Subject: Gamma camera with two detector heads, 40 a year

Hello,

We supply nuclear medicine departments in smaller hospitals. They need one general-purpose gamma camera with two heads, for whole-body scans, tomography and heart studies. We want to build 40 a year.

The patient lies still on our present table, with the body's midline 1000 mm above the floor and over the front edge of the camera's floor frame. The heads must travel at least 1.5 m along the patient, at up to 30 mm/s. For tomography they must see the body from all round; half a turn may take 90 s. The gap between the faces must open to 600 mm and close to 200 mm. Each head needs a field of at least 480 x 270 mm. For the heart, the two faces must stand at a right angle. Our standard collimator weighs 22 kg; the medium-energy one adds 34 kg to each head.

The rooms have 3.0 m ceilings. The floor frame may take up 3.2 x 1.7 m, and the whole machine may weigh 1400 kg. Supply is 230 V, 1000 W.

If a head touches the patient, all motion must stop. If the power fails, nothing may sink or turn, and one person must be able to free the patient.

Works cost should stay under 120,000 euros with detectors, and all tooling together under 40,000 euros. We are a steel fabrication and machining works. We have no presses for plastics, and we deburr long plates by hand.

Please send us a proposal.

Regards,
Production manager

## Design

**What the scans ask of the axes**

The table stands still, so the camera moves. A whole-body scan needs one long travel. Tomography needs the heads to circle the patient, and two opposed heads cover all views in half a turn. The faces must also close in on the body and swivel for the heart.

The worst load is the medium-energy collimator on both heads. I estimate a head with its standard collimator at 160 kg, so each weighs 194 kg.

**An open arm instead of a ring**

A ring round the patient turns about the patient's midline, which makes control simple. It needs a slewing bearing with a bore above 600 mm, a costly item at forty a year. An arm beside the patient runs on a stock crossed roller bearing, 160 x 295 x 35. I choose the arm.

The price is the orbit. The head pivots lie 502 mm in front of the hub, so the hub itself must follow a half circle of that radius: 502 mm across and 1004 mm up and down. The column's cross slide gives 578 mm and the lift 1320 mm. Three axes move together.

**Holding an arm that does not balance**

The heads load the hub with 2 x 194 x 9.81 x 0.502 = 1.9 kN m; with arm and yokes I expect 2.0. A counterweight could sit at most 0.35 m behind the hub, which sinks to 498 mm above the floor while the beam is 150 high. It would weigh 1900 / (9.81 x 0.35) = 550 kg and break the mass limit.

So the drive carries the moment, with 2400 N m rated. A second pinion on the same gear leads to a brake of its own: 16 N m x 50 x 58/17 = 2730 N m. It holds the arm without power, and also while the drive is out for repair.

**A screw that hangs**

Carriage, arm and loaded heads come to about 730 kg, or 7.2 kN. A 32 x 5 ball screw hangs from its upper bearings, so the load stretches it and cannot buckle it. The lift drive is rated 13 kN. Its motor sits beside the screw and drives it by a toothed belt, which keeps the column at 2140 mm. A belt can break, so the brake sits on the screw: 16 x 2π / 0.005 = 20 kN. A safety nut runs 1 mm under the ball nut and catches the carriage if the balls fail.

**Two rails on a hospital floor**

The beam spans about 1.29 m between its guides. Two profile rails that far apart would have to be laid parallel far more closely than a floor allows. One size 30 rail in the far floor rail guides the beam; two track rollers on a hard strip carry its front and forgive the error. A 25-tooth pinion on a module 2 rack drives it with 1150 N.

With the column fully forward, the centre of mass passes the front rollers and the rear blocks are pulled up by an estimated 0.5 kN. The far rail is therefore anchored along its length.

**Closing in, and swivelling for the heart**

Each head runs 260 mm along the arm on a Tr28 x 5 screw in a bronze nut. A ball screw would leave a hanging head to the motor's brake alone. This thread's lead angle is 3.6 degrees, and it locks itself. Without power, a crank turns the screw from the arm's end: 52 turns for the full stroke. The motor's 0.5 N m brake, behind a 10:1 gear, slips at 0.5 x 10 / 0.16 = 31 N on the crank, to which the head's weight adds.

A powered swivel would cost two more geared servos for a setting made once per patient. I put the pivot through the centre of mass with the standard collimator, so the operator turns the head by hand. A sprung pawl locks it every 22.5 degrees. The heavier collimator leaves 34 x 9.81 x 0.11 = 37 N m out of balance; a friction ring of about 42 N m is to keep a freed head still. That is a margin of only 42 / 37 = 1.14, which a trace of grease can use up: the ring needs stronger disc springs, sized by a friction test, and the head will turn harder by hand. Against the heavier collimator a handle, 0.29 m from the pivot, already takes (42 + 37) / 0.29 = 272 N, so whether one operator can still turn the head must be tried as well.

**Inside a head**

The crystal measures 556 x 326 and is read by 48 photomultipliers. A welded S235 frame holds it, lined with 10 mm of lead. The whole white face lies on a switching mat that trips at 15 N and stops every drive. Lifting a swivel handle does the same.

**What forty a year allows**

The tooling budget rules out injection moulds for covers up to 1.2 m long. They are vacuum-formed outside your works in flame-retardant ABS, with walls leaning 1 degree to leave the tool. The column's long covers are aluminium sheet with two bends.

Beam, column and arm are laser-cut or sawn S235, welded, with the rails' seats milled afterwards so that weld distortion doesn't reach the rails. Long plates such as the far rail's sole keep plain outlines, since their edges are dressed by hand. Only hub housing and yokes are sand-cast: their bosses and curves would take many welded pieces, and patterns are cheap. Slides and nut brackets are milled S355; gears and pawls are hardened 42CrMo4.

Rails, screws, bearings, servos, brakes, crystals and collimator cores are bought.

**Cables through a turning hub**

Energy chains follow travel and cross slide, with bend radii of 75 and 55. A hanging loop follows the lift. The arm turns only half a turn each way, so four cables lie coiled in the hollow gear and no slip ring is needed. A hose serves each head.

**Putting it together, and opening it again**

The far rail is levelled on set screws, grouted and anchored, and the beam is set on it. The near rail's channel closes over the beam's rollers, so it slides in from the front, and is levelled and anchored next. Then come cross slides, column, carriage, hub and arm. The bare heads are hoisted into the yokes, and collimators and covers follow. The middle deck cover slides out forward and the outer two sideways while the column stands. The arm's lid comes off its two radial drives while the heads hang. Hatches reach the radial screws for greasing.

**Check against the brief**

- Travel: met, 1740 mm against 1500, at 30 mm/s.
- Views all round: met by the strokes. Half a turn takes at least π x 502 / 25 = 63 s, because the lift's 25 mm/s sets the pace. The arm alone could turn at 0.9 rpm.
- Gap between faces: met with the standard collimator, 680 to 160 mm against 600 to 200. The medium-energy one may stand out at most (680 - 600) / 2 = 40 mm further on each head; I still have to ask you for its depth.
- Field: not shown yet. The crystal's 556 x 326 exceeds 480 x 270 by 38 and 28 mm at each edge, but in every other row the last tube is centred 29 mm inside the field's end. The useful field must be measured there; if it falls short, each row needs a ninth tube, and shield and head must grow longer, as the lead lining leaves no room for it.
- Right angle: met, two notches on each head, 2 x 2 x 22.5 = 90 degrees.
- Medium-energy collimator: met on paper by the arm's drive, 2.0 against 2.4 kN m. Missed at the swivel: the friction ring's springs have still to be sized by test, for grip and for hand force.
- Floor frame: met, 2.91 x 1.46 m of the 3.2 x 1.7 m, with plugs, without loose cables.
- Ceiling: met, 2.73 m at the worst pose, under 3.0 m.
- Mass: met, estimated 1150 kg, or 1220 kg with the medium-energy collimators, of 1400 kg.
- Supply: 230 V met. 1000 W met on paper by a cap, and to be tested: the two supplies could deliver 1100 W together, so the axes can't all work at full load. I allow 20% for losses in transformer and supplies, which leaves 800 W, and 350 W of that for the 24 V side. The controller therefore caps the drives at 800 - 350 = 450 W together, which may slow combined moves. Half a turn in 90 s takes at most 7.2 kN x 17.5 mm/s = 126 W at the lift and 2.0 kN m x 0.035 rad/s = 70 W at the hub. Even if half the power is lost on the way, that is 392 W, so under the cap the 63 s may stretch to 90 x 392 / 450 = 78 s.
- Stop on touch: missed, as only the faces sense touch. Sensing strips must cover the heads' backs and free sides too, and the yokes, which leave no room for a strip between yoke and head. The strips' thickness, give and wiring have still to be worked out for every pose; the stop itself is to be tested.
- Power failure: the brakes hold on paper; freeing a patient by crank is to be tested.
- Cost and tooling: not costed. Parts, works hours and tools must be priced against 120,000 and 40,000 euros before release. Stock bearing, welded frames, formed covers and hand swivel serve them.

Weak spots: with the arm upright, the lower head would meet the beam 406 mm below the hub height of 1158, or about 260 mm below it when swivelled for the heart, and only the controller prevents it. A switch in the stop loop, independent of the controller, has to be added there. With the heads at the patient's sides, the column comes within 311 mm of the midline. In the lowest pose the hub passes under the table, whose underside must stay above about 660 mm there; whether your present table's does is a question to you. Nothing at these three places feels a foot, an elbow or a knee: besides the heads and yokes, column, hub and arm need sensing strips where they pass patient and table. The arm's must be let into its cover, as the heads swivel close past it; the thickness of the others comes off the 311 mm and on top of the 660 mm. The pawl sticks under load, so a head must be held before it is freed.

**Before a patient lies between the heads**

The model that follows lacks the sensing strips, the stronger ring springs and the switch that keeps the lower head off the beam. All three must be worked out and in place before release, and the power cap must be set in the controller.

design.py (build123d, millimetres) builds the pieces and their assembly, and ends with product, the parts list, where each made piece names the folder of its shop programs. Part 1 of 6:

FILE: design.py
import math
from collections import defaultdict
from functools import cache
from typing import NamedTuple

from build123d import *


# Dual-head gamma camera on floor rails. The beam travels along X, the column crosses along Y, the hub lifts along Z,
# the arm turns about X, each head slides along the arm and is swivelled by hand.

RIGHT, BACK, UP = Vector(1, 0, 0), Vector(0, 1, 0), Vector(0, 0, 1)
LEFT, FRONT, DOWN = -RIGHT, -BACK, -UP
HERE, OVER, CUT, FOOTED = Location(), Rot(180, 0, 0), Mode.SUBTRACT, (Align.CENTER, Align.CENTER, Align.MIN)


def aim(at, way, x=None):
    """A place whose z points that way."""
    return Location(Plane(at, x_dir=x, z_dir=way))


def polar(radius, angle):
    return radius * math.cos(math.radians(angle)), radius * math.sin(math.radians(angle))


def grid(xs, ys, zs):
    return [(x, y, z) for x in xs for y in ys for z in zs]


def both(size, middle=0):
    return middle - size, middle + size


class Bolts(NamedTuple):
    """Screws of one size: the seats of their heads, and the grip that they pass before the thread."""

    d: int
    length: int
    grip: float
    seats: list
    kind: str = "Cap screw"

    def at(self, *places):
        return self._replace(seats=[place * seat for place in places for seat in self.seats])


def bolts(d, length, grip, way, points, kind="Cap screw"):
    return Bolts(d, length, grip, [aim(p, way) for p in points], kind)


def dowels(d, length, proud, way, points):
    """Hardened pins that stand so proud of the piece they are pressed into; the seats are their free ends."""
    return bolts(d, length, proud, way, points, "Dowel")


def bolt_circle(d, length, grip, way, circle, z, angles):
    return bolts(d, length, grip, way, [(*polar(circle / 2, a), z) for a in angles])


# ---------------------------------------------------------------- standard parts
PITCH = {3: 0.5, 4: 0.7, 5: 0.8, 6: 1, 8: 1.25, 10: 1.5, 12: 1.75}
CLEARANCE = {3: 3.4, 4: 4.5, 5: 5.5, 6: 6.6, 8: 9, 10: 11, 12: 13.5}
COUNTERBORE = {4: 7.5, 5: 9.5, 6: 11, 8: 14.5, 10: 17.5, 12: 20}
CAP_HEAD = {3: 5.5, 4: 7, 5: 8.5, 6: 10, 8: 13, 10: 16, 12: 18}  # ISO 4762
BUTTON_HEAD = {4: 7.6, 5: 9.5, 6: 10.5, 8: 14}  # ISO 7380
SUNK_HEAD = 2.24  # ISO 10642, in diameters
SOCKET = {3: 2.5, 4: 3, 5: 4, 6: 5, 8: 6, 10: 8, 12: 10}
# Cap screws are class 10.9, and those on moving pieces are set in threadlocker
STANDARD = {"Cap screw": "ISO4762", "Button screw": "ISO7380", "Cover screw": "ISO7380", "Sunk screw": "ISO10642", "Set screw": "ISO4026"}
SCREW_FINISH = {"Cap screw": {"finish": "blackened steel"}, "Button screw": {"finish": "blackened steel"}, "Cover screw": {"finish": "#e4e2e0 paint"}, "Sunk screw": {"finish": "zinc steel"}, "Set screw": {"finish": "blackened steel"}}
CORNERS, TWELVE = (45, 135, 225, 315), range(0, 360, 30)


class Guide(NamedTuple):
    """Profile rail and block to ISO 12090."""

    width: int
    height: int
    waist: float
    pitch: int
    screw: int
    sink: int
    top: int
    gap: float
    block_w: int
    block_l: float
    steel_l: int
    holes: int
    deep: int


GUIDE_25 = Guide(23, 22, 16.6, 60, 6, 9, 40, 5.5, 48, 84, 58, 35, 8)
GUIDE_30 = Guide(28, 26, 20.5, 80, 8, 12, 45, 6, 60, 97.4, 70, 40, 10)
SEAT_DEPTH, SEAT_SPARE = 1, 4  # each rail lies in a milled seat, against one of its shoulders


class BallScrew(NamedTuple):
    """Rolled screw with a DIN 69051 flange nut, and the sizes of its FK and FF support units."""

    d: int
    nut_d: int
    nut_l: int
    flange_d: int
    flange_t: int
    flats: int
    circle: int
    screw: int
    journal: int
    journal_l: int
    drive_d: int
    bearing_l: int
    pilot: int
    square: int
    unit_circle: int
    fixed_t: int
    floating_t: int


class Chain(NamedTuple):
    """Energy chain: its outside, and the radius of its bend."""

    width: int
    height: int
    radius: int


SCREW_25 = BallScrew(25, 40, 51, 62, 10, 48, 51, 6, 20, 53, 17, 14, 57, 68, 70, 22, 11)
SCREW_32 = BallScrew(32, 50, 52, 80, 12, 62, 65, 8, 25, 65, 20, 15, 63, 79, 80, 27, 14)
SCREW_28 = SCREW_25._replace(d=28)  # Tr28 x 5 to ISO 2904: its root of 22.5 is larger than the journals, and at 3.6 degrees it locks itself in its bronze nut
LEAD, NUT_ANGLES = 5, (0, 45, 135, 180, 225, 315)
SAFETY_NUT_L, WEAR_GAP, DOG_W, DOG_L = 25, 1, 8, 4  # a safety nut runs unloaded, turned by two dogs, until the load has sunk through the gap
FIXED_PILOT_L, FLOATING_PILOT_L, FLOATING_SUNK = 30, 9, 6
FIXED_FACE_25, FIXED_FACE_32, DRIVE_END_25, DRIVE_END_32 = -17, -23, 25, 80  # mounting faces, from the screw's shoulder

SERVO_FLANGE, SERVO_FLANGE_T, SERVO_PILOT, SERVO_CIRCLE = 62, 8, 50, 70  # 60 mm servo flange
SERVO_BODY, SERVO_L, SERVO_SHAFT, SERVO_SHAFT_L, PLUG_L = 60, 135, 14, 35, 10
ONE_STAGE_L, TWO_STAGE_L, TRAVEL_SHAFT, TRAVEL_SHAFT_L, SERVO_KEY = 60, 80, 16, 44, 5
SERVO_BOLTS = bolt_circle(5, 16, SERVO_FLANGE_T, DOWN, SERVO_CIRCLE, -SERVO_FLANGE_T, CORNERS)
BULKHEAD_T, LANTERN_W, LANTERN_L, LANTERN_WINDOW, COUPLING_D, COUPLING_L, COUPLING_KEY_L = 20, 70, 80, (36, 48), 40, 44, 18
LANTERN_Z, LANTERN_SEAT, LANTERN_WINDOW_Z = FIXED_FACE_25 - BULKHEAD_T, 11, -80
SERVO_ON_LANTERN, COUPLING_AT = Pos(0, 0, LANTERN_Z - LANTERN_L), Pos(0, 0, -102)
COUPLING_KEY_AT = Pos(SCREW_25.drive_d / 2, 0, -SCREW_25.journal_l - DRIVE_END_25 / 2)
CRANK_HEX, CRANK_HEX_L, CRANK_ARM, CRANK_L = 10, 14, 160, 70  # a head is wound off the patient by hand when the power fails
FIXED_BOLTS_25 = bolt_circle(6, 55, SCREW_25.fixed_t + BULKHEAD_T, UP, SCREW_25.unit_circle, FIXED_FACE_25 + SCREW_25.fixed_t, CORNERS)
FIXED_BOLTS_32 = bolt_circle(8, 45, SCREW_32.fixed_t, DOWN, SCREW_32.unit_circle, FIXED_FACE_32 - SCREW_32.fixed_t, CORNERS)
FLOATING_BOLTS_25 = bolt_circle(6, 20, SCREW_25.floating_t, UP, SCREW_25.unit_circle, SCREW_25.floating_t, CORNERS)
FLOATING_BOLTS_32 = bolt_circle(8, 30, SCREW_32.floating_t, UP, SCREW_32.unit_circle, SCREW_32.floating_t, CORNERS)
NUT_BOLTS_25 = bolt_circle(6, 20, SCREW_25.flange_t, DOWN, SCREW_25.circle, -SCREW_25.flange_t, NUT_ANGLES)
NUT_BOLTS_32 = bolt_circle(8, 25, SCREW_32.flange_t, DOWN, SCREW_32.circle, -SCREW_32.flange_t, NUT_ANGLES)
BUFFER_D, BUFFER_L, BUFFER_STUD, BUFFER_STUD_L = 25, 20, 6, 10
BUFFER_GIVE = 3  # then a steel stop takes a radial drive
STEEL_STOP_D, STEEL_STOP_L = 16, BUFFER_L - BUFFER_GIVE
LIFT_BUFFER_D, LIFT_BUFFER_STUD, LIFT_BUFFER_STUD_L = 50, 10, 16  # bears hub, arm and heads while the belt is changed
SENSOR_D, SENSOR_L, SENSOR_OUT = 12, 30, 13  # M12 x 1 limit switch, range 10: it trips 3 before the buffer is met, and lets it give 7
TAG_D, TAG_T, TAG_L, TAG_BARREL = 8.5, 0.8, 18, 4.9  # ring terminal M4, on a spot that is masked from paint
EARTH_BOLT = bolts(4, 6, TAG_T, UP, [(0, 0, TAG_T)], "Button screw")
COVER_EARTH_BOLT, EARTH_NUT_AF, EARTH_NUT_L = bolts(4, 8, 2, DOWN, [(0, 0, -2)], "Cover screw"), 7, 3.2  # through a sheet cover, with the tag and a nut inside
TRAVEL_CHAIN, CROSS_CHAIN = Chain(48, 25, 75), Chain(58, 16, 55)  # at least 7.5 diameters of their thickest cable, and 10 of the Ethernet's
CHAIN_END_L, CHAIN_WALL, CHAIN_FLOOR = 40, 3, 3.5
EAR_T, EAR_L = 3.5, 14  # mounting ears of the electric units
PLUG_THREAD, PLUG_D, INLET_L, SOCKET_THREAD_L, ELBOW_D, ELBOW_L = 20, 26, 66, 14, 28, 34  # M20 x 1.5 panel connectors
STOP_SOCKET_THREAD, STOP_PLUG_D = 16, 20  # M12 connector to IEC 61076-2-101, on a panel thread M16 x 1.5
MAINS_CUTOUT, MAINS_DEPTH, MAINS_FLANGE, MAINS_PLUG = (27.5, 20), 24, (48, 22, 3), (31, 23)  # appliance inlet C14 to IEC 60320
MAINS_BOLTS = bolts(3, 10, MAINS_FLANGE[2], UP, grid(both(20), [0], [MAINS_FLANGE[2]]))
BACKLASH, TIGHT, SHRUNK, LEAD_IN = 0.15, 0.02, 0.06, 0.5
DRAFT, COVE_R, RIM_GAP = 1, 3, 0.4  # formed covers and castings lean and have round inside corners
LEAN = math.tan(math.radians(DRAFT))


def rail_bolts(guide, length, screw_l):
    count = int((length - 18) // guide.pitch) + 1
    grip = guide.height - guide.sink
    return bolts(guide.screw, screw_l, grip, UP, [((k - (count - 1) / 2) * guide.pitch, 0, grip) for k in range(count)])


def block_bolts(guide, length, grip):
    return bolts(guide.screw, length, grip, UP, grid(both(guide.holes / 2), both(guide.holes / 2), [guide.top + grip]))


def ear_bolts(size):
    return bolts(4, 8, EAR_T, UP, grid(both(size[0] / 2 + EAR_L / 2), [0], [EAR_T]))


def chain_bolts(chain):
    return bolts(4, 8, CHAIN_FLOOR, UP, grid([0], both(chain.width / 2 - 12), [CHAIN_FLOOR]), "Sunk screw")


# ---------------------------------------------------------------- floor frame
SOLE_T = 6
NEAR_L, NEAR_W, NEAR_H, NEAR_WALL, NEAR_SOLE_W = 2570, 45, 120, 6, 30
NEAR_Z = SOLE_T + NEAR_H / 2
END_BLOCK_L, TONGUE_L, TONGUE_H = 110, 30, NEAR_H - 2 * NEAR_WALL - 0.6
CHANNEL = aim((0, 0, NEAR_Z), BACK, RIGHT)
TRACK_W, TRACK_T, TRACK_Z = 38, 6, SOLE_T + NEAR_WALL  # hard strip under the rollers, which would dent the channel
END_BLOCK_BOLTS = [bolts(6, 16, NEAR_WALL, FRONT, grid([x], [0], both(35, NEAR_Z)), "Cover screw") for x in (END_BLOCK_L + TONGUE_L / 2, NEAR_L - END_BLOCK_L - TONGUE_L / 2)]
DOCK_BOLTS = bolts(8, 10, 0, FRONT, grid((1570, 1620, 1670, 2075, 2125), [0], [76]), "Button screw")  # shut the threads for the table's dock
DOCK_BUFFER = aim((1920, 0, 58), FRONT)
LUG_W, LUG_Y, LUG_XS, ANCHOR_HOLE = 50, -16, (1770, 1840), 13.5  # for M12 floor anchors, which are left out
PENDANT, PENDANT_AT = (64, 28, 100), Pos(2500, 0, NEAR_Z)
CORD_Z, CORD_GROOVE_W, CORD_GROOVE_DEPTH = 85, 8, 9  # the cord passes the beam sunk in the end blocks
CORD_GLAND = aim((2550, 0, CORD_Z), FRONT)
TIE_W, TIE_R, TIE_CENTRE = 90, 4600, (4540, 1030)
TIE_BOLTS = bolts(6, 20, SOLE_T, DOWN, grid((30, 75), [NEAR_W / 2], [0]), "Sunk screw")
FAR_Y0, FAR_Y1, FAR_H, FAR_X0, FAR_X1, FAR_SHEET, FAR_R = 1255, 1415, 253, -5, 2495, 2, 12
FAR_Y = (FAR_Y0 + FAR_Y1) / 2
SLOT_X, SLOT_Z0, SLOT_Z1, KERB_T, LIP_Z, LIP_T = 71, 61, 149, 4, 110, 2
BOX_X, BOX_Y, BOX_BLEND, BOX_WALL = -288, 1200, (-115, -25), 3
BOX_GAP = 2  # the box hangs by its roof, and its trimmed rim stays clear of sole and floor tie
FISH_X, FISH_W, FISH_T = -81, 36, 5  # fishplate
FISH_BOLTS = [bolts(5, 10, FISH_T, UP, grid(both(9, FISH_X), [y], [SOLE_T + FISH_T])) for y in both(9, FAR_Y0)]
WALL_T, WALL_XS, POST_W, POST_X, INLET_X = 10, (0, FAR_X1 - 10), 110, -34, -273  # cross walls of the far rail
FAR_COVER_BOLTS = bolts(4, 10, FAR_SHEET, UP, grid([WALL_T / 2], both(45, FAR_Y), [FAR_H]), "Cover screw")
BOX_BOLTS = bolts(4, 12, BOX_WALL, UP, grid((POST_X + WALL_T / 2, INLET_X + WALL_T / 2), [FAR_Y + 10], [FAR_H]), "Cover screw")
INLETS = [aim((INLET_X, y, z), LEFT, UP) for y, z in ((FAR_Y - 25, 70), (FAR_Y + 25, 135), (FAR_Y - 25, 135))]  # mains, network, stop loop: no plug fits another's socket
TRANSFORMER_D, TRANSFORMER_H, TRANSFORMER_EAR_T, TRANSFORMER_AT = 136, 115, 4.5, Pos(-165, FAR_Y + 4, SOLE_T)
TRANSFORMER_BOLTS = bolts(5, 10, TRANSFORMER_EAR_T, UP, grid(both(TRANSFORMER_D / 2 + 8), [0], [TRANSFORMER_EAR_T]))
SOLE_TAGS = [aim((-245, 1270, SOLE_T), UP, BACK), aim((-110, 1402, SOLE_T), UP, RIGHT), aim((50, 1290, SOLE_T), UP, BACK)]  # earth from the mains, on to the beam, and to the cover
JUNCTION, BOX_JUNCTION_AT = (90, 60, 30), aim((POST_X, FAR_Y - 18, 180), LEFT, UP)
# Both rails are levelled on their set screws, grouted, and then drawn down by their anchors
ANCHOR_XS, JACK_XS = range(150, 2400, 440), range(220, 2500, 440)
ANCHORS = bolts(8, 80, SOLE_T, UP, grid(ANCHOR_XS, [1385], [SOLE_T]), "Sunk screw")  # flush, as the chain lies over them
SOLE_JACKS, BAR_JACKS = (bolts(8, length, 0, UP, grid(JACK_XS, [y], [length]), "Set screw") for length, y in ((8, 1354), (40, 1293)))
LEVEL_LUG, LEVEL_LUGS = (60, 30), [Pos(x, NEAR_W, 0) for x in JACK_XS]  # behind the near rail, and low enough for the beam to pass
LUG_ANCHOR, LUG_JACK = bolts(8, 80, SOLE_T, UP, [(-14, 16, SOLE_T)], "Sunk screw"), bolts(8, 8, 0, UP, [(16, 12, 8)], "Set screw")
FAR_COVER_TAG, CRANK_AT = aim((50, FAR_Y1 - FAR_SHEET, 200), FRONT, DOWN), aim((FAR_X1, FAR_Y, 45), RIGHT, UP)

# travel guide and rack
BAR_X0, BAR_X1, BAR_Y0, BAR_W, BAR_H = 90, 2465, 1282, 60, 35
BAR_TOP = SOLE_T + BAR_H
TRAVEL_RAIL_L, TRAVEL_RAIL_Y = 2230, 1318
TRAVEL_RAIL = Pos(1320, TRAVEL_RAIL_Y, BAR_TOP - SEAT_DEPTH)
TRAVEL_RAIL_BOLTS = rail_bolts(GUIDE_30, TRAVEL_RAIL_L, 30).at(TRAVEL_RAIL)
RACK_MODULE, RACK_TEETH, RACK_W, RACK_H, RACK_PITCH_Z, TRAVEL_TEETH = 2, 292, 20, 24, 46, 25
RACK_BOLTS = bolts(6, 75, BAR_W, BACK, grid(range(120, 1900, 240), [BAR_Y0 + BAR_W], [RACK_PITCH_Z - 14]))
TRAVEL = (-1560, 180)
STOP_T, STOP_W, STOP_H = 20, 48, 90  # the pinion's end screw passes in front of the left stop
STOP_BOLTS = bolts(8, 100, STOP_H, UP, grid([-STOP_T / 2], both(16), [STOP_H]))

# ---------------------------------------------------------------- beam; x from the cross screw
BEAM = Pos(1964, 0, 0)
BEAM_X0, BEAM_X1, BEAM_Y0, BEAM_Y1, SKIRT_Z, BEAM_WALL = -364, 296, 50, 1250, 12, 4
DECK_X0, DECK_Z, SHOULDER_X1, SHOULDER_Y0, SHOULDER_Z, SHOULDER_R, DECK_R = -300, 120, -108, 72, 150, 80, 10
CROSS_X, SLOT_END = 146, 1228
DECK_SLOTS = ((-CROSS_X, 26, 130), (CROSS_X, 34, 235))  # x, width, front end
DECK_SEAMS = [x - math.copysign(width / 2, x) for x, width, _ in DECK_SLOTS]  # the cover parts along the slots' inner edges
# frame and drives under the cover
FLOOR_Z0, FLOOR_Z1, FLOOR_X0, FLOOR_X1, FRONT_T, REAR_T, RIB_X, RIB_T = 10, 22, -222, 215, 20, 12, 195, 12
FLOOR_Y0, FLOOR_Y1, UNDER_DECK = BEAM_Y0 + FRONT_T, BEAM_Y1 - REAR_T, DECK_Z - BEAM_WALL
DECK_FRONT, DECK_REAR = BEAM_Y0 + FRONT_T / 2, BEAM_Y1 - REAR_T / 2
DECK_BOLTS = [
    bolts(4, 12, BEAM_WALL, UP, [(-96, DECK_FRONT, DECK_Z)], "Button screw"),
    bolts(4, 12, BEAM_WALL, UP, [*grid((-250, 260), [DECK_FRONT], [DECK_Z]), *grid((80, 260), [DECK_REAR], [DECK_Z]), (-220, DECK_REAR, SHOULDER_Z)], "Cover screw"),
]
BEAM_TAG = aim((-340, FLOOR_Y1, 50), FRONT, UP)
SADDLE_X0, SADDLE_X1, SADDLE_Y1, SADDLE_T, SADDLE_STOCK, SADDLE_SEAT_Y = -184, 276, 1350, 20, 2, 1283
SADDLE_Z = BAR_TOP - SEAT_DEPTH + GUIDE_30.top
TRAVEL_BLOCKS = [Pos(x, TRAVEL_RAIL_Y, BAR_TOP - SEAT_DEPTH) for x in (SADDLE_X0 + 50, SADDLE_X1 - 50)]
SADDLE_BOLTS = block_bolts(GUIDE_30, 20, 12).at(*TRAVEL_BLOCKS)
TRAVEL_STOPS = [aim((BEAM.position.X + x, TRAVEL_RAIL_Y, BAR_TOP), UP, way) for x, way in ((SADDLE_X0 + TRAVEL[0] - BUFFER_L, RIGHT), (SADDLE_X1 + TRAVEL[1] + BUFFER_L, LEFT))]
STOP_BUFFER, STOP_SENSOR = aim((0, 0, SADDLE_Z + SADDLE_T / 2 - BAR_TOP), RIGHT), aim((0, 0, 78), RIGHT)
FLAG_T, FLAG_W, FLAG_H = 5, 40, 45  # steel for the limit switches to see
TRAVEL_CHAIN_Y, SHELF_T, SHELF_X, SHELF_Z = 1386, 6, SADDLE_X0 + FLAG_T - CHAIN_END_L / 2, SADDLE_Z + SADDLE_T + FLAG_H
TRAVEL_CHAIN_ENDS = Pos(1075, TRAVEL_CHAIN_Y, SOLE_T), Pos(SHELF_X, TRAVEL_CHAIN_Y, SHELF_Z + SHELF_T)  # on the far sole, on the beam
TRAVEL_X, TRAVEL_Z = -264, RACK_PITCH_Z + RACK_MODULE * TRAVEL_TEETH / 2
TRAVEL_MOTOR = aim((TRAVEL_X, FLOOR_Y1, TRAVEL_Z), BACK, UP)  # a tooth points up, a gap down
TRAVEL_PINION = TRAVEL_MOTOR * Pos(0, 0, TRAVEL_SHAFT_L - RACK_W)
END_WASHER, END_THREAD_L = (1.2, 20, 5.3), 12.5  # thickness, diameter, hole; DIN 332 centre hole M5
PINION_BOLT = bolts(5, 10, END_WASHER[0], UP, [(0, 0, RACK_W + END_WASHER[0])]).at(TRAVEL_PINION)
RACK = Pos(BEAM.position.X + TRAVEL_X - 255.5 * math.pi * RACK_MODULE, BAR_Y0, RACK_PITCH_Z)
CABLE_WAY_X, GUARD_XS, GUARD_Y1, GUARD_ZS, GUARD_NECK, GUARD_ROOM, GUARD_T = -316, (TRAVEL_X - 33, TRAVEL_X + 39), 1292, (50, 104), (1262, 64), 58, 2.5
GUARD_BOLTS = bolts(4, 40, 32, BACK, grid([TRAVEL_X + 34], [BEAM_Y1 + 32], (TRAVEL_Z, TRAVEL_Z + 22)))
ROLLER_D, ROLLER_W, ROLLER_STUD, ROLLER_STUD_L, ROLLER_THREAD_L = 52, 24, 20, 41, 17  # stud roller KRE52
ROLLER_COLLAR, ROLLER_COLLAR_L = 24, 18  # eccentric by 1 and turned until both rollers bear; drawn in its middle
ROLLER_SHOULDER, ROLLER_NECK, ROLLER_NUT_AF, ROLLER_NUT_L = 5, 6, 30, 10
ROLLERS = [aim((x, BEAM_Y0, TRACK_Z + TRACK_T + ROLLER_D / 2 - TIGHT), FRONT) for x in (-230, 236)]
CROSS_RAIL_L, CROSS_Z = 1000, 60
CROSS_RAILS = [aim((x, 725, FLOOR_Z1 - SEAT_DEPTH), UP, BACK) for x in both(CROSS_X)]
CROSS_RAIL_BOLTS = rail_bolts(GUIDE_30, CROSS_RAIL_L, 25).at(*CROSS_RAILS)
FRONT_BULKHEAD_Y, REAR_BULKHEAD_Y, BULKHEAD_X, BULKHEAD_TOP = 200, 905, 90, 100
CROSS_SCREW = aim((0, REAR_BULKHEAD_Y + FIXED_FACE_25, CROSS_Z), FRONT, RIGHT)
CROSS_FLOATING = aim((0, FRONT_BULKHEAD_Y, CROSS_Z), FRONT, RIGHT)
CROSS_THREAD_L = REAR_BULKHEAD_Y + FIXED_FACE_25 - FRONT_BULKHEAD_Y - FLOATING_SUNK
DECK_BAR_X, DECK_BAR_W, DECK_BAR_YS, DECK_BAR_SINK = 78, 30, (120, 1100), 8  # two bars bear whoever steps on the deck
BULKHEAD_BOLTS = [bolts(8, 100, UNDER_DECK - DECK_BAR_SINK - FLOOR_Z1, UP, grid(both(DECK_BAR_X), [y + BULKHEAD_T / 2], [UNDER_DECK - DECK_BAR_SINK])) for y in (FRONT_BULKHEAD_Y, REAR_BULKHEAD_Y)]
SHOULDER_BAR_W, SHOULDER_BAR_T, SHOULDER_BAR_YS = 60, 10, (100, 1222)  # a third bar bears the shoulder; the cables pass under it
SHOULDER_SPACER_L = SHOULDER_Z - DECK_Z - SHOULDER_BAR_T
SHOULDER_BOLTS = bolts(6, 45, SHOULDER_Z - DECK_Z, UP, grid([0], (120, 260, 1110, 1200), [SHOULDER_Z - BEAM_WALL]), "Sunk screw")
SLIDE_Y, SLIDE_L, SHOE_T, BLADE_T, BLADE_GAP, SLIDE_TOP, CROSSBAR_T, CROSSBAR_TOP = 1000, 380, 22, 20, 110, 162, 20, 110
SLIDE_Z = FLOOR_Z1 - SEAT_DEPTH + GUIDE_30.top
SLIDES = [Pos(x, SLIDE_Y, 0) for x in both(CROSS_X)]
SLIDE_BLOCKS = [aim((0, y, FLOOR_Z1 - SEAT_DEPTH), UP, BACK) for y in both(140)]
SHOE_BOLTS = block_bolts(GUIDE_30, 30, SHOE_T).at(*SLIDE_BLOCKS)
CROSSBAR_BOLTS = bolts(8, 35, CROSSBAR_T, FRONT, grid([0], [-SLIDE_L / 2 - CROSSBAR_T], (SLIDE_Z + 11, CROSSBAR_TOP - 11)))
CROSSBAR_Y = SLIDE_Y - SLIDE_L / 2 - CROSSBAR_T
CROSS_NUT = aim((0, CROSSBAR_Y, CROSS_Z), BACK, RIGHT)
CROSS_BUFFERS = [aim((52, FRONT_BULKHEAD_Y + BULKHEAD_T, 82), BACK), aim((CROSS_X, FLOOR_Y1, SLIDE_Z + 8), FRONT)]
CROSS_SENSORS = [aim((-52, FRONT_BULKHEAD_Y + BULKHEAD_T, 82), BACK), aim((-CROSS_X, FLOOR_Y1, SLIDE_Z + 8), FRONT)]
CROSS = (FRONT_BULKHEAD_Y + BULKHEAD_T + BUFFER_L - CROSSBAR_Y, FLOOR_Y1 - BUFFER_L - SLIDE_Y - SLIDE_L / 2)
TRAY_X0, TRAY_T = -290, 6  # the chain lies on a tray beside the floor and lower than it, so that its bend fits under the shoulder
CROSS_CHAIN_X, CHAIN_ARM_Y, CHAIN_ARM_T, CHAIN_ARM_TOP = TRAY_X0 + 2 + CROSS_CHAIN.width / 2, SLIDE_Y - 140, 8, FLOOR_Z0 + TRAY_T + 2 * CROSS_CHAIN.radius
CROSS_CHAIN_ENDS = aim((CROSS_CHAIN_X, 660, FLOOR_Z0 + TRAY_T), UP, FRONT), aim((CROSS_CHAIN_X, CHAIN_ARM_Y, CHAIN_ARM_TOP), UP, FRONT)  # on the tray, on the arm of the left blade
CHAIN_ARM_BOLTS = bolts(4, 30, BLADE_T, RIGHT, grid([BLADE_T / 2], both(12, CHAIN_ARM_Y - SLIDE_Y), [CHAIN_ARM_TOP - CHAIN_ARM_T / 2]))

# ---------------------------------------------------------------- column; x and y from the lift screw
COLUMN = Pos(2060, 897, 0)
BEAM_IN_COLUMN = COLUMN.inverse() * BEAM
COLUMN_X0, COLUMN_X1, COLUMN_Y0, COLUMN_Y1, COLUMN_R, COLUMN_SHEET = -165, 275, -89, 295, 20, 2
CAP_Z, HEIGHT, CAP_WALL, SEAM = 1940, 2140, 3, 1
LIFT_SLOT_X, LIFT_SLOT_W, LIFT_SLOT_Z0, LIFT_SLOT_Z1, SEAL_T = -58, 60, 230, 1900, 1.5
COLUMN_MID = ((COLUMN_X0 + COLUMN_X1) / 2, (COLUMN_Y0 + COLUMN_Y1) / 2)
COLUMN_W, COLUMN_D = COLUMN_X1 - COLUMN_X0, COLUMN_Y1 - COLUMN_Y0
FOOT_X0, FOOT_D, FOOT_Z0, FOOT_Z1, FOOT_R, FOOT_WALL = -325, 410, 154, 208, 22, 3
FOOT_SLOT = (-245, 205, 14, 150)  # x, y, width, length
# core, lift drive and electrics
PLATE_T, FOOT_PLATE_X0 = 20, -280
FOOT_SEAT_W, FOOT_SEAT_DEPTH = 30, 2  # the blades stand in two seats, milled after welding, square to those of the lift rails
FOOT_SEAT_XS, FOOT_PLATE_Z = [(BEAM_IN_COLUMN * slide).position.X for slide in SLIDES], SLIDE_TOP - FOOT_SEAT_DEPTH
CORE_Z0, CORE_Z1 = FOOT_PLATE_Z + PLATE_T, CAP_Z - PLATE_T
CORE_W, CORE_D, CORE_WALL, CORE_R, CORE_Y0 = 300, 150, 6, 12, 47
CORE_Y1, NOTCH_Y, NOTCH_W, NOTCH_H = CORE_Y0 + CORE_D, COLUMN_MID[1], 80, 24
RISER_HOLE, RISER_Z, RISER_XS = 22, CORE_Z0 + 16, range(-110, 80, 30)
FOOT_BOLTS = bolts(10, 40, CORE_Z0 - SLIDE_TOP, UP, grid([0], (-165, -115, 115, 165), [CORE_Z0]))
FOOT_POSTS = [Pos(-205, y, CORE_Z0) for y in both(150, COLUMN_MID[1])]
FOOT_POST_L = FOOT_Z1 - FOOT_WALL - CORE_Z0
LIFT_X, LIFT_BAR_W, LIFT_BAR_T, LIFT_RAIL_L, LIFT_RAIL_Z = 112, 50, 40, 1720, 1050
LIFT_SEAT_Y = CORE_Y0 - LIFT_BAR_T + SEAT_DEPTH
LIFT_RAILS = [aim((x, LIFT_SEAT_Y, LIFT_RAIL_Z), FRONT, UP) for x in both(LIFT_X)]
LIFT_RAIL_BOLTS = rail_bolts(GUIDE_30, LIFT_RAIL_L, 30)
LIFT_SCREW = aim((0, 0, CAP_Z + FIXED_FACE_32), DOWN, RIGHT)
LIFT_FLOATING, SCREW_SLOT = Pos(0, 0, CORE_Z0), SCREW_32.d + 2
LIFT_SUPPORT_HOLE = SCREW_32.pilot + 3  # each support is set in line with the nut, with the carriage run up to it, and then tightened
LIFT_THREAD_L = CAP_Z + FIXED_FACE_32 - CORE_Z0 - (SCREW_32.bearing_l - FLOATING_SUNK)
BELT_PITCH, BELT_W, BELT_BACK, PULLEY_LAND, PULLEY_L, PULLEY_HUB_L = 5, 25, 1.2, 0.57, 38, 8  # HTD 5M, 670 long
SCREW_PULLEY_TEETH, MOTOR_PULLEY_TEETH, BELT_CENTRES, BELT_ANGLE, PULLEY_Z = 48, 24, 244.25, 27, 1983
MOTOR_PLATE_W, MOTOR_PLATE_T, MOTOR_PLATE_Z, MOTOR_WINDOW, BELT_TAKE_UP, WASHER_T = 100, 8, 1972, 70, 3, 1.6
LIFT_MOTOR = Pos(*polar(BELT_CENTRES, BELT_ANGLE), MOTOR_PLATE_Z)
MOTOR_PLATE_BOLTS = bolts(6, 55, MOTOR_PLATE_Z + MOTOR_PLATE_T + WASHER_T - CAP_Z, UP, grid(both(39), both(42), [MOTOR_PLATE_T + WASHER_T]))
BRAKE_PLATE_D, BRAKE_PLATE_T, BRAKE_HOLE, BRAKE_Z, BRAKE_D, BRAKE_L, LIFT_KEY, LIFT_KEY_L = 156, 10, 34, 2040, 103, 43, 6, 72
BRAKE_PLATE_BOLTS = bolt_circle(6, 110, BRAKE_Z - CAP_Z, UP, 140, 0, [BELT_ANGLE + a for a in (60, 180, 300)])
BRAKE_BOLTS = bolt_circle(5, 50, BRAKE_L, UP, 90, BRAKE_L, (30, 150, 270))
BRAKE_AT, BELT_AT = Pos(0, 0, BRAKE_Z), Pos(0, 0, PULLEY_Z + (PULLEY_HUB_L + PULLEY_L) / 2) * Rot(0, 0, BELT_ANGLE)
LIFT_KEY_AT = Pos(SCREW_32.drive_d / 2, 0, LIFT_SCREW.position.Z + SCREW_32.journal_l + DRIVE_END_32 / 2)
LIFT_BUFFERS = [aim((90, -52, CORE_Z0), UP), aim((90, -52, CORE_Z1), DOWN)]
LIFT_BUFFER_STUDS = Bolts(LIFT_BUFFER_STUD, LIFT_BUFFER_STUD_L, 0, LIFT_BUFFERS)
LIFT_SENSORS = [aim((-110, -54, CORE_Z0), UP), aim((-110, -54, CORE_Z1), DOWN)]
TAB_W, TAB_T, TAB_H, TAB_SCREW_Z, TAB_YS = 30, 10, 24, 14, both(130, COLUMN_MID[1])
CAP_INSET = CAP_WALL + 0.4
LOWER_TABS = [aim((x, y, CORE_Z0), UP, way) for x, way in ((COLUMN_X0 + COLUMN_SHEET, LEFT), (COLUMN_X1 - COLUMN_SHEET, RIGHT)) for y in TAB_YS]
UPPER_TABS = [aim((x, y, CAP_Z), UP, way) for x, way in ((COLUMN_X0 + CAP_INSET, LEFT), (COLUMN_X1 - CAP_INSET, RIGHT)) for y in TAB_YS]
SIDE_BOLTS = {side: bolts(4, 10, COLUMN_SHEET, (side, 0, 0), grid([x], TAB_YS, (CORE_Z0 + TAB_SCREW_Z, CORE_Z1 + PLATE_T / 2)), "Cover screw") for side, x in ((-1, COLUMN_X0), (1, COLUMN_X1))}
CAP_BOLTS = bolts(4, 12, CAP_INSET - 0.15, RIGHT, [(CAP_INSET - 0.15, 0, TAB_SCREW_Z)], "Cover screw").at(*UPPER_TABS)
VENT_W, VENT_L, VENT_PITCH, VENT_COUNT, VENT_X, VENT_ZS = 5, 120, 14, 8, 100, (400, 1700)
SUPPLY_48, SUPPLY_24, SERVO_DRIVE, SAFETY_RELAY, CONTACTOR, SHUNT = (250, 127, 41), (215, 115, 30), (118, 76, 34), (100, 80, 45), (80, 60, 50), (130, 70, 40)
BREAKERS, NETWORK_SWITCH = (96, 70, 45), (70, 50, 25)


def on_core(x, z):
    return aim((x, CORE_Y1, z), BACK, UP)


SUPPLY_48_AT, SUPPLY_24_AT, SAFETY_RELAY_AT, CONTACTOR_AT = on_core(-70, 520), on_core(70, 520), on_core(70, 830), on_core(-70, 830)
BREAKERS_AT, COLUMN_SWITCH_AT = (on_core(x, 715) * Rot(0, 0, 90) for x in (70, -70))
SHUNT_AT, CORE_TAGS = on_core(70, 1730), [on_core(x, 330) for x in (20, 95, 120)]  # the shunt's heat leaves by the upper vents
COVER_TAGS = {side: aim((COLUMN_MID[0] + side * 25, COLUMN_Y1 - COLUMN_SHEET, 300), FRONT, UP) for side in (-1, 1)}
COLUMN_DRIVES = [on_core(x, z) for z in (1020, 1230) for x in both(70)]
CONTROL_BOARD, BOARD_T, BOARD_POST_L, CONTROL_HOLES = (160, 120), 1.6, 12, grid((-72, 0, 72), both(52), [0])
CONTROL_SOCKETS = {"supply": (-56, -46), "brake": (-36, -46), "contactor": (-18, -46), "stop": (-70, 18), "arm brake": (-38, 2), "console": (20, -46), "drives": (54, -46), "travel": (-54, 46), "cross": (-20, 46), "lift": (20, 46), "encoder": (50, 46)}
CONTROL_AT, BOARD_BOLT = on_core(0, 1500), bolts(4, 8, BOARD_T, UP, [(0, 0, BOARD_POST_L + BOARD_T)])

# ---------------------------------------------------------------- hub and arm; origin on the axis, at the arm's right face
HUB_Z = 1158
HUB = Pos(1792, 497, HUB_Z)
AXIS = aim((0, 0, 0), RIGHT, BACK)  # z along the hub's axis, x toward the column
DRUM_R, DRUM_X0, DRUM_X1, HUB_COVER_X, HUB_COVER_Y, HUB_COVER_WALL = 159, 3, 230, 258, 305, 3
GREASE_PLUG, GREASE_D = aim((160, *polar(DRUM_R - 1.2, 166)), (0, *polar(1, 166))), 18
# carriage, bearing and gearing
POD_Y0, POD_Y1, POD_Z, POD_X, POD_R = 60, 290, 140, 413, 60
CARRIAGE_X, CARRIAGE_Z, CARRIAGE_T = 145, 190, 24
CARRIAGE_Y1 = LIFT_SEAT_Y - GUIDE_30.top
CARRIAGE_Y0 = CARRIAGE_Y1 - CARRIAGE_T
CARRIAGE = COLUMN * Pos(0, 0, HUB_Z)
HUB_IN_CARRIAGE = CARRIAGE.inverse() * HUB
LIFT_BLOCKS = [aim((x, LIFT_SEAT_Y, z), FRONT, UP) for x in both(LIFT_X) for z in both(135)]
CARRIAGE_BOLTS = block_bolts(GUIDE_30, 25, 16).at(*LIFT_BLOCKS)
LIFT_NUT, NUT_HOUSING_X, NUT_HOUSING_Y, NUT_HOUSING_L = Pos(0, 0, 130), 52, 33, 55
LIFT_SAFETY_NUT = Pos(0, 0, -SCREW_32.flange_t) * OVER  # under the ball nut, which sinks onto it with the carriage
NUT_HOUSING_BOLTS = bolts(12, 35, 12, FRONT, grid(both(39), [CARRIAGE_Y1 - 12], [168]))
LIFT = (CORE_Z0 + BUFFER_L + CARRIAGE_Z - HUB_Z, CORE_Z1 - BUFFER_L - CARRIAGE_Z - HUB_Z)
NECK_X0, NECK_Z, NECK_Y = 190, 150, CARRIAGE_Y0 - HUB_IN_CARRIAGE.position.Y
NECK_BOLTS = bolts(12, 50, CARRIAGE_T, BACK, grid([(NECK_X0 + DRUM_X1) / 2], [NECK_Y + CARRIAGE_T], (-128, -40, 30, 90)))
NECK_DOWELS = dowels(16, 45, 17, BACK, grid([(NECK_X0 + DRUM_X1) / 2], [NECK_Y + 17], (-8, 128)))  # take the twist of the overhung arm
DUCT_Z, DUCT_W, DUCT_DEPTH, DUCT_Y0, CABLE_BORE = -84, 60, 18, 200, 76
LOOP_X, LOOP_PITCH, LOOP_COUNT, CABLE_ARM_T, TIE_HOLE = 177, 12, 7, 6, 5.5  # the hanging cables are tied to an arm on the carriage
LOOP_Y, LOOP_TOP, LOOP_BOTTOM = 150, 1120, 630  # they hang beside the core, low enough for the lift's whole stroke
CABLE_ARM_BOLTS = bolts(5, 30, CARRIAGE_T, FRONT, grid((105, 130), [CARRIAGE_Y0], [-68]))
CARRIAGE_TAG = aim((162, CARRIAGE_Y1 + CABLE_ARM_T, -68), BACK, DOWN)
RING_D, RING_OD, RING_W, RING_PITCH, RING_ROLLER, RING_X = 160, 295, 35, 227.5, 14, 35  # bolted crossed roller bearing
RING_AT = AXIS * Pos(0, 0, RING_X)
RING_INNER_CIRCLE, RING_OUTER_CIRCLE, RING_SINK, RING_FACE_D, CHAMBER_R, CHAMBER_X = 184, 270, 10.8, 208, 125, 194
RING_BOLTS = bolt_circle(10, 45, RING_W - RING_SINK, DOWN, RING_OUTER_CIRCLE, RING_X + RING_SINK, TWELVE)
HUB_MODULE, GEAR_TEETH, PINION_TEETH, GEAR_X0, GEAR_X1, PINION_ANGLE = 4, 58, 17, 120, 170, 2 * 360 / 58
GEAR_BORE, GEAR_RECESS, GEAR_WEB, COLLAR_D, COLLAR_L, PILOT_L = 80, 140, 20, 100, 19, 8
PILOT_PLAY, GROUND_PLAY, BOLTED_PLAY = 0.04, 0.06, 0.16  # the last on large pilots of bolted or bonded rings
GEAR_BOLTS = bolt_circle(10, 90, 75, UP, RING_INNER_CIRCLE, RING_X + RING_W + 75, TWELVE)
PINION_CENTRES = HUB_MODULE * (GEAR_TEETH + PINION_TEETH) / 2
PINION_AXIS = AXIS * Rot(0, 0, PINION_ANGLE) * Pos(PINION_CENTRES, 0, 0)
PINION_X0, PINION_X1, SHANK_D, SHANK_X1, SHANK_KEY, SHANK_KEY_H, SHANK_KEY_L, SHANK_KEY_X = 118, 169, 45, 280, 14, 9, 70, 240
STUB_D, NEEDLE_D, NEEDLE_L = 30, 42, 30  # RNA 6905: the pinion is borne at both ends
BOSS_X0, BOSS_R, PINION_ROOM, UNIT_PILOT, UNIT_PILOT_L, UNIT_FLANGE, UNIT_FLANGE_T, UNIT_D, UNIT_L, WORM_BOX = 76, 54, 84, 100, 30, 190, 12, 156, 105, (96, 90, 68)
UNIT_AT = PINION_AXIS * Pos(0, 0, DRUM_X1) * Rot(0, 0, 30 - PINION_ANGLE)
UNIT_SEAT, SLEEVE_DEPTH, PINION_DEPTH, WORM_MOTOR = 55, 60, 114, aim((15, -WORM_BOX[1] / 2, UNIT_L + WORM_BOX[2] / 2), FRONT, RIGHT)
UNIT_BOLTS = bolt_circle(8, 30, UNIT_FLANGE_T, UP, 172, UNIT_FLANGE_T, range(10, 360, 60)).at(UNIT_AT)
# The arm is unbalanced, so a brake holds it by a path of its own: a second pinion and a planetary gearbox, 2700 N m on the arm
HOLD_ANGLE = -8 * 360 / GEAR_TEETH
HOLD_AXIS = AXIS * Rot(0, 0, HOLD_ANGLE) * Pos(PINION_CENTRES, 0, 0)
HOLD_AT = HOLD_AXIS * Pos(0, 0, DRUM_X1) * Rot(0, 0, 90 + (PINION_ANGLE - HOLD_ANGLE) / 2)  # x toward the drive, where the flange has a flat
HOLD_PILOT, HOLD_FLANGE, HOLD_FLAT, HOLD_L, HOLD_BOSS_R, HOLD_POD, HOLD_POD_X = 90, 136, 58, 138, 75, ((36, 158), (-175, 20)), 376
HOLD_BOLTS = bolt_circle(8, 30, UNIT_FLANGE_T, UP, 118, UNIT_FLANGE_T, range(30, 360, 60)).at(HOLD_AT)
# End stop: a ring lies loose on the gear's collar, its lug between two pegs. The lug meets a pin in the housing, and a peg meets the lug 4 degrees past the half turn
ROTATION, STOP_RING_SEAT, STOP_RING_D, STOP_RING_T, STOP_LUG_W, STOP_LUG_R, PEG_R, PEG_ANGLE, HUB_PIN_R = 180, 110, 140, 10, 44, 110, 84, 45, 108
STOP_RING_X, ENCODER_X = GEAR_X1 + 0.5, GEAR_X1 + STOP_RING_T + 1
STOP_PEGS = dowels(20, 30, STOP_RING_T, UP, [(*polar(PEG_R, angle), GEAR_X1 + STOP_RING_T) for angle in both(PEG_ANGLE)])
HUB_PIN = dowels(25, 60, 1, UP, [(-HUB_PIN_R, 0, DRUM_X1 + 1)]).at(AXIS)
LOST_MOTION = PEG_ANGLE - math.degrees(math.asin((STOP_LUG_W + STOP_PEGS.d) / 2 / PEG_R))
ENCODER_OD, READER_D, READER_L = 127, 16, 50
READER_AT = AXIS * Pos(-57, 0, GEAR_X1 + COLLAR_L + 0.5)
HUB_POSTS = [AXIS * Pos(*polar(138, a), DRUM_X1) for a in (90, 180, 270)]
HUB_POST_L = HUB_COVER_X - HUB_COVER_WALL - DRUM_X1
SPIGOT_BORE, SPIGOT_PILOT, SPIGOT_SEAT, SPIGOT_SUNK = 100, 120, 212, 1

ARM_W, ARM_HALF, ARM_WALL, ARM_R = 372, 563, 4, 12
ARM_FRONT, ARM_BACK, ARM_CORNERS = (-150, -140), (150, 76), (30, 70)  # y at the middle and at the ends; corner radii
ARM_SLOTS, ARM_SLOT_Z = ((-124, -98), (-49, 5)), (155, 556)  # they end a finger's width past the prongs' travel
ARM_SEAM_Y, ARM_SCREW_Z = 33, 470  # the rear shell comes off the drives while the heads hang
LID_SEAM_Y = ARM_SLOTS[0][0] + SEAM / 2  # and so does the lid over the radial motors and couplings
HATCH_Y, HATCH_Z, HATCH_R, HATCH_LAP, HATCH_T = (-125, -10), (175, 430), 25, 12, 2  # for greasing the radial screws
HATCHES = [HERE, Pos(0, 0, -sum(HATCH_Z))]
HATCH_BOLTS = bolts(4, 8, HATCH_T, RIGHT, grid([HATCH_T], (HATCH_Y[0] - 3, HATCH_Y[1] + 3), (HATCH_Z[0] - 3, HATCH_Z[1] + 3)), "Cover screw")
# frame and radial drives
SIDE_T, SPINE_Y0, SPINE_T, SPINE_X0, SPINE_Z, GUSSET_T, GUSSET_Y, GUSSET_ZS = 20, 14, 15, -300, 542, 10, 95, (-420, -180, 180, 420)
SPINE_Y1 = SPINE_Y0 + SPINE_T
GUSSET_HOLE, GUSSET_WAY = 30, (-85, SPINE_Y1 + 27)
ARM_BOLTS = bolt_circle(10, 70, SIDE_T + RING_X, DOWN, RING_INNER_CIRCLE, -SIDE_T, TWELVE)
ARM_CLAMP_HOLES = [AXIS * Pos(*polar(128, angle)) for angle in CORNERS]  # under the drum: the side is held by them while it is faced
ARM_COVER_BOLTS = [bolts(d, 16, ARM_WALL, LEFT, grid([-ARM_W], [SPINE_Y0 + SPINE_T / 2], zs), kind) for d, zs, kind in ((8, [-80], "Button screw"), (4, both(ARM_SCREW_Z), "Cover screw"))]
COVER_SLEEVE_D = 11  # takes the large screw's preload off the plastic
ARM_TABS = [aim((ARM_WALL - ARM_W, SPINE_Y1, z), BACK, LEFT) for z in (140, *both(ARM_SCREW_Z))]
ARM_TAB_BOLTS = bolts(4, 12, ARM_WALL, RIGHT, [(ARM_WALL, 0, TAB_SCREW_Z)], "Cover screw").at(*ARM_TABS)
FRONT_BOW = ARM_FRONT[1] - ARM_FRONT[0]
FRONT_R = (ARM_HALF**2 + FRONT_BOW**2) / (2 * FRONT_BOW)
RIM_SPOTS = [((-50, side * ARM_HALF), (0, side)) for side in (1, -1)] + [((ARM_BACK[0], 0), (1, 0))] + [((ARM_FRONT[0] + FRONT_R + y, z), (y, z)) for y, z in (polar(FRONT_R, a) for a in both(1.7, 180))]
RIM_PADS = [aim((-SIDE_T / 2, *at), (0, *way), RIGHT) * Pos(0, 0, (ARM_W - SIDE_T) * LEAN - ARM_WALL - 0.1) for at, way in RIM_SPOTS]
RIM_BOLTS = bolts(4, 12, ARM_WALL + 0.34, UP, [(0, 0, ARM_WALL + 0.34)], "Cover screw").at(*RIM_PADS)
DRIVE_X, RADIAL_X, RADIAL_RAIL_L, RADIAL_Y, RADIAL_SCREW_X = -160, 102, 1080, -82, -47
HALVES = [Pos(DRIVE_X, 0, 0), Pos(DRIVE_X, 0, 0) * Rot(0, 180, 0)]  # the lower drive is the upper one turned over
RADIAL_RAILS = [aim((x, SPINE_Y0 + SEAT_DEPTH, 0), FRONT, UP) for x in both(RADIAL_X, DRIVE_X)]
RADIAL_RAIL_BOLTS = rail_bolts(GUIDE_25, RADIAL_RAIL_L, 25).at(*RADIAL_RAILS)

RADIAL_SCREW = Pos(RADIAL_SCREW_X, RADIAL_Y, BULKHEAD_T / 2 - FIXED_FACE_25)
RADIAL_FLOATING = aim((RADIAL_SCREW_X, RADIAL_Y, SPINE_Z), DOWN, RIGHT)
RADIAL_THREAD_L = SPINE_Z - (SCREW_25.bearing_l - FLOATING_SUNK) - RADIAL_SCREW.position.Z
CROSS_WALL_Y, END_PLATE_T = -124, 10
LID_POST, LID_POST_L = aim((-32, CROSS_WALL_Y, 0), FRONT), 25
CRANK_HOLE, CRANK_HOLES = 20, [aim((x, RADIAL_Y, side * (ARM_HALF + (ARM_W + x) * LEAN)), (-LEAN, 0, side)) for side in (1, -1) for x in [DRIVE_X + side * RADIAL_SCREW_X]]
MIDDLE_BOLTS = bolts(10, 30, SPINE_T, BACK, grid(range(-60, 61, 30), [SPINE_Y1], [0]))
END_PLATE_BOLTS = bolts(6, 25, END_PLATE_T, UP, grid((-70, 0, 70), [SPINE_Y0 + SPINE_T / 2], [SPINE_Z + END_PLATE_T]), "Sunk screw")
RADIAL_BUFFERS, RADIAL_SENSORS = ([aim((x, -34, BULKHEAD_T / 2), UP, RIGHT), aim((x, -34, SPINE_Z), DOWN, RIGHT)] for x in (20, 72))
INNER_STOP = RADIAL_BUFFERS[0] * Pos(28, 0, 0)
STROKE, SLED_T, RIDGE_W, RIDGE_H = 260, 20, 8, 2.5  # the prong lies against the ridge, which sets its end level with the tongue's
SLED_Y1 = SPINE_Y0 + SEAT_DEPTH - GUIDE_25.top
SLED_Y0, SLED_Z0, SLED_Z1 = SLED_Y1 - SLED_T, BULKHEAD_T / 2 + BUFFER_L + STROKE, SPINE_Z - BUFFER_L
STOP_BLOCK_X, STOP_BLOCK_W, STOP_BLOCK_ZS = -25, 40, (462, 532)  # the outer stop stands on the spine, and meets the floor of a notch in the sled
STOP_BLOCK_BOLTS = bolts(10, 40, SPINE_T, BACK, grid(both(10, STOP_BLOCK_X), [SPINE_Y1], (STOP_BLOCK_ZS[0] + 12, STOP_BLOCK_ZS[1] - 12)))
RADIAL_BLOCKS = [aim((x, SPINE_Y0 + SEAT_DEPTH, z), FRONT, UP) for x in both(RADIAL_X) for z in (SLED_Z0 + 45, SLED_Z1 - 44)]
SLED_BOLTS = block_bolts(GUIDE_25, 20, 13).at(*RADIAL_BLOCKS)
# The arm turns over, so each radial safety nut is caged both ways: in the bracket's bore, between the nut's end and a keeper
RADIAL_NUT, RADIAL_SAFETY_NUT = Pos(RADIAL_SCREW_X, RADIAL_Y, 355), Pos(0, 0, SCREW_28.nut_l - SCREW_28.flange_t) * Rot(0, 0, 90)
BRACKET_X, BRACKET_Y, BRACKET_L, GAUGE_HOLE = 44, SLED_Y0 - RADIAL_Y, RADIAL_SAFETY_NUT.position.Z + SAFETY_NUT_L + 2 * WEAR_GAP, 11
BRACKET_BOLTS = bolts(8, 90, 2 * BRACKET_Y, FRONT, grid(both(36), [-BRACKET_Y], both(19, BRACKET_L / 2)))
NUT_KEEPER_W, NUT_KEEPER_T, NUT_KEEPER_HOLE = 60, 10, SCREW_28.d + 2
NUT_KEEPER_BOLTS = bolts(6, 20, NUT_KEEPER_T, UP, grid(both(21), both(21), [BRACKET_L + NUT_KEEPER_T]))
PRONG_Z, PRONG_H, PRONG_Y0, PRONG_T, PRONG_X0, PRONG_X1, YOKE_X, PRONG_PITCH = 485, 90, -121, 20, -362, -302, -400, 27
PRONG_BOLTS = bolts(10, 90, SLED_Y0 - PRONG_Y0, FRONT, grid((PRONG_X0 + 14, PRONG_X1 - 14), [PRONG_Y0], both(PRONG_PITCH)))
ARM_DRIVES = [aim((0, SPINE_Y1, 300), BACK, UP)]
JUNCTION_AT, ARM_SWITCH_AT, ARM_TAG = aim((DRIVE_X, SPINE_Y1, 95), BACK, UP), aim((DRIVE_X, SPINE_Y1, -95), BACK, UP), aim((-220, SPINE_Y1, 50), BACK, UP)
HOSE_X, HOSE_D, HOSE_TOP = 69, 16, (-85, 690)  # hose and elbows pass the column with a finger's gap of 25, ISO 13854
ARM_ELBOWS = [aim((0, 62, side * 300), RIGHT, (0, 0, side)) for side in (1, -1)]

# ---------------------------------------------------------------- yokes; origin at the pivot, on the inner face
PIVOT_Y, PIVOT_Z = -502, 450  # through the centre of mass of a head with its standard collimator
YOKE_W, YOKE_WALL, YOKE_EDGE, TIP_R, TIP_ANGLES = 42, 3, 10, 60, (42, 26)
YOKE_CORNERS = ((83, -10, 40), (498, -10, 14), (498, 106, 55), (350, 116, 400), (70, 97, 90))  # y, z, radius
# casting, bearing and lock under the yoke's cover
YOKE_T, YOKE_INSET, TIP_X, TIP_Y, YOKE_BOSS_D, YOKE_BOSS_L = 34, 6, -22, 53, 104, 15
SWIVEL_D, SWIVEL_OD, SWIVEL_W, SWIVEL_SHOULDER, SHIM_D, SHIM_T = 40, 72, 34, 64, 50, 1
SWIVEL = aim((TIP_X, 0, 0), RIGHT, BACK)  # z along the spindle, toward the head
YOKE_GRIP, YOKE_PAD_Y, LEAD_HOLE = 25, 365, 9
# The sled's tongue ends in a tenon, which is drawn onto the floor of a mortise in the yoke; its flanks take the head's moment
TENON_Y, TENON_Z, TENON_T, TENON_H, TENON_R, TENON_PITCH, MORTISE_DEPTH, TENON_L = SLED_Y0 + SLED_T / 2, 488, 19, 70, 6, 24, 14, 15
YOKE_END_Y, YOKE_END_T = YOKE_CORNERS[1][0] - YOKE_INSET - 0.5, 14  # the casting is dressed where it was fed
DISC_R, DISC_T, DISC_SQUARE, NOTCHES, PAWL_NOSE, PAWL_TIP = 50, 8, 32, 16, 8, 44  # the head locks every 22.5 degrees, against 400 N m
DISC_Z, SPINDLE_CAP_D, SPINDLE_CAP_T = -SHIM_T - DISC_T, 56, 6
SPINDLE_END = DISC_Z + 0.5
SPINDLE_CAP_BOLTS = bolts(6, 20, SPINDLE_CAP_T, DOWN, grid(both(8), both(8), [DISC_Z - SPINDLE_CAP_T]), "Sunk screw")
PAWL_W, PAWL_H, PAWL_ROOM, PAWL_END, PAWL_PLAY, PAWL_STROKE, PAWL_SEAT_Y = 12, 10, 10.2, 92, 0.06, 7, 164
PAWL_TAPER = math.tan(math.radians(4))  # the nose wedges without play, and sticks under load: a head must be held before it comes free
KEEPER_X, KEEPER, KEEPER_T = 76, (32, 44), 3
KEEPER_BOLTS = bolts(4, 12, KEEPER_T, DOWN, grid([KEEPER_X], both(15), [-PAWL_ROOM - KEEPER_T]), "Button screw")
SOLENOID, SOLENOID_X, PLUNGER_D, PLUNGER_STUD_L = (40, 25, 20), 106, 7, 8
PAWL_SWITCH, TAIL_D = (14, 22, 18), 3  # on the solenoid's back; the plunger's tail opens it unless the pawl is home in a notch
PAWL_SWITCH_X = SOLENOID_X + SOLENOID[0]
PAWL_AXIS, PAWL_SPRING = aim((PAWL_END, 0, -PAWL_ROOM / 2), RIGHT, BACK), (9.6, 0.6, SOLENOID_X - PAWL_END)  # outside, wire, fitted length
SOLENOID_BOLTS = bolts(4, 12, EAR_T, DOWN, grid([SOLENOID_X + SOLENOID[0] / 2], both(20), [-PAWL_ROOM - EAR_T]), "Button screw")
FLANGE_D, FLANGE_Z0, FLANGE_Z1, SPINDLE_PILOT = 104, 40, 52, 30
SPINDLE_CIRCLE = 78
SPINDLE_BOLTS = bolt_circle(8, 16, 5.5, DOWN, SPINDLE_CIRCLE, FLANGE_Z1 - 5.5, range(0, 360, 60))
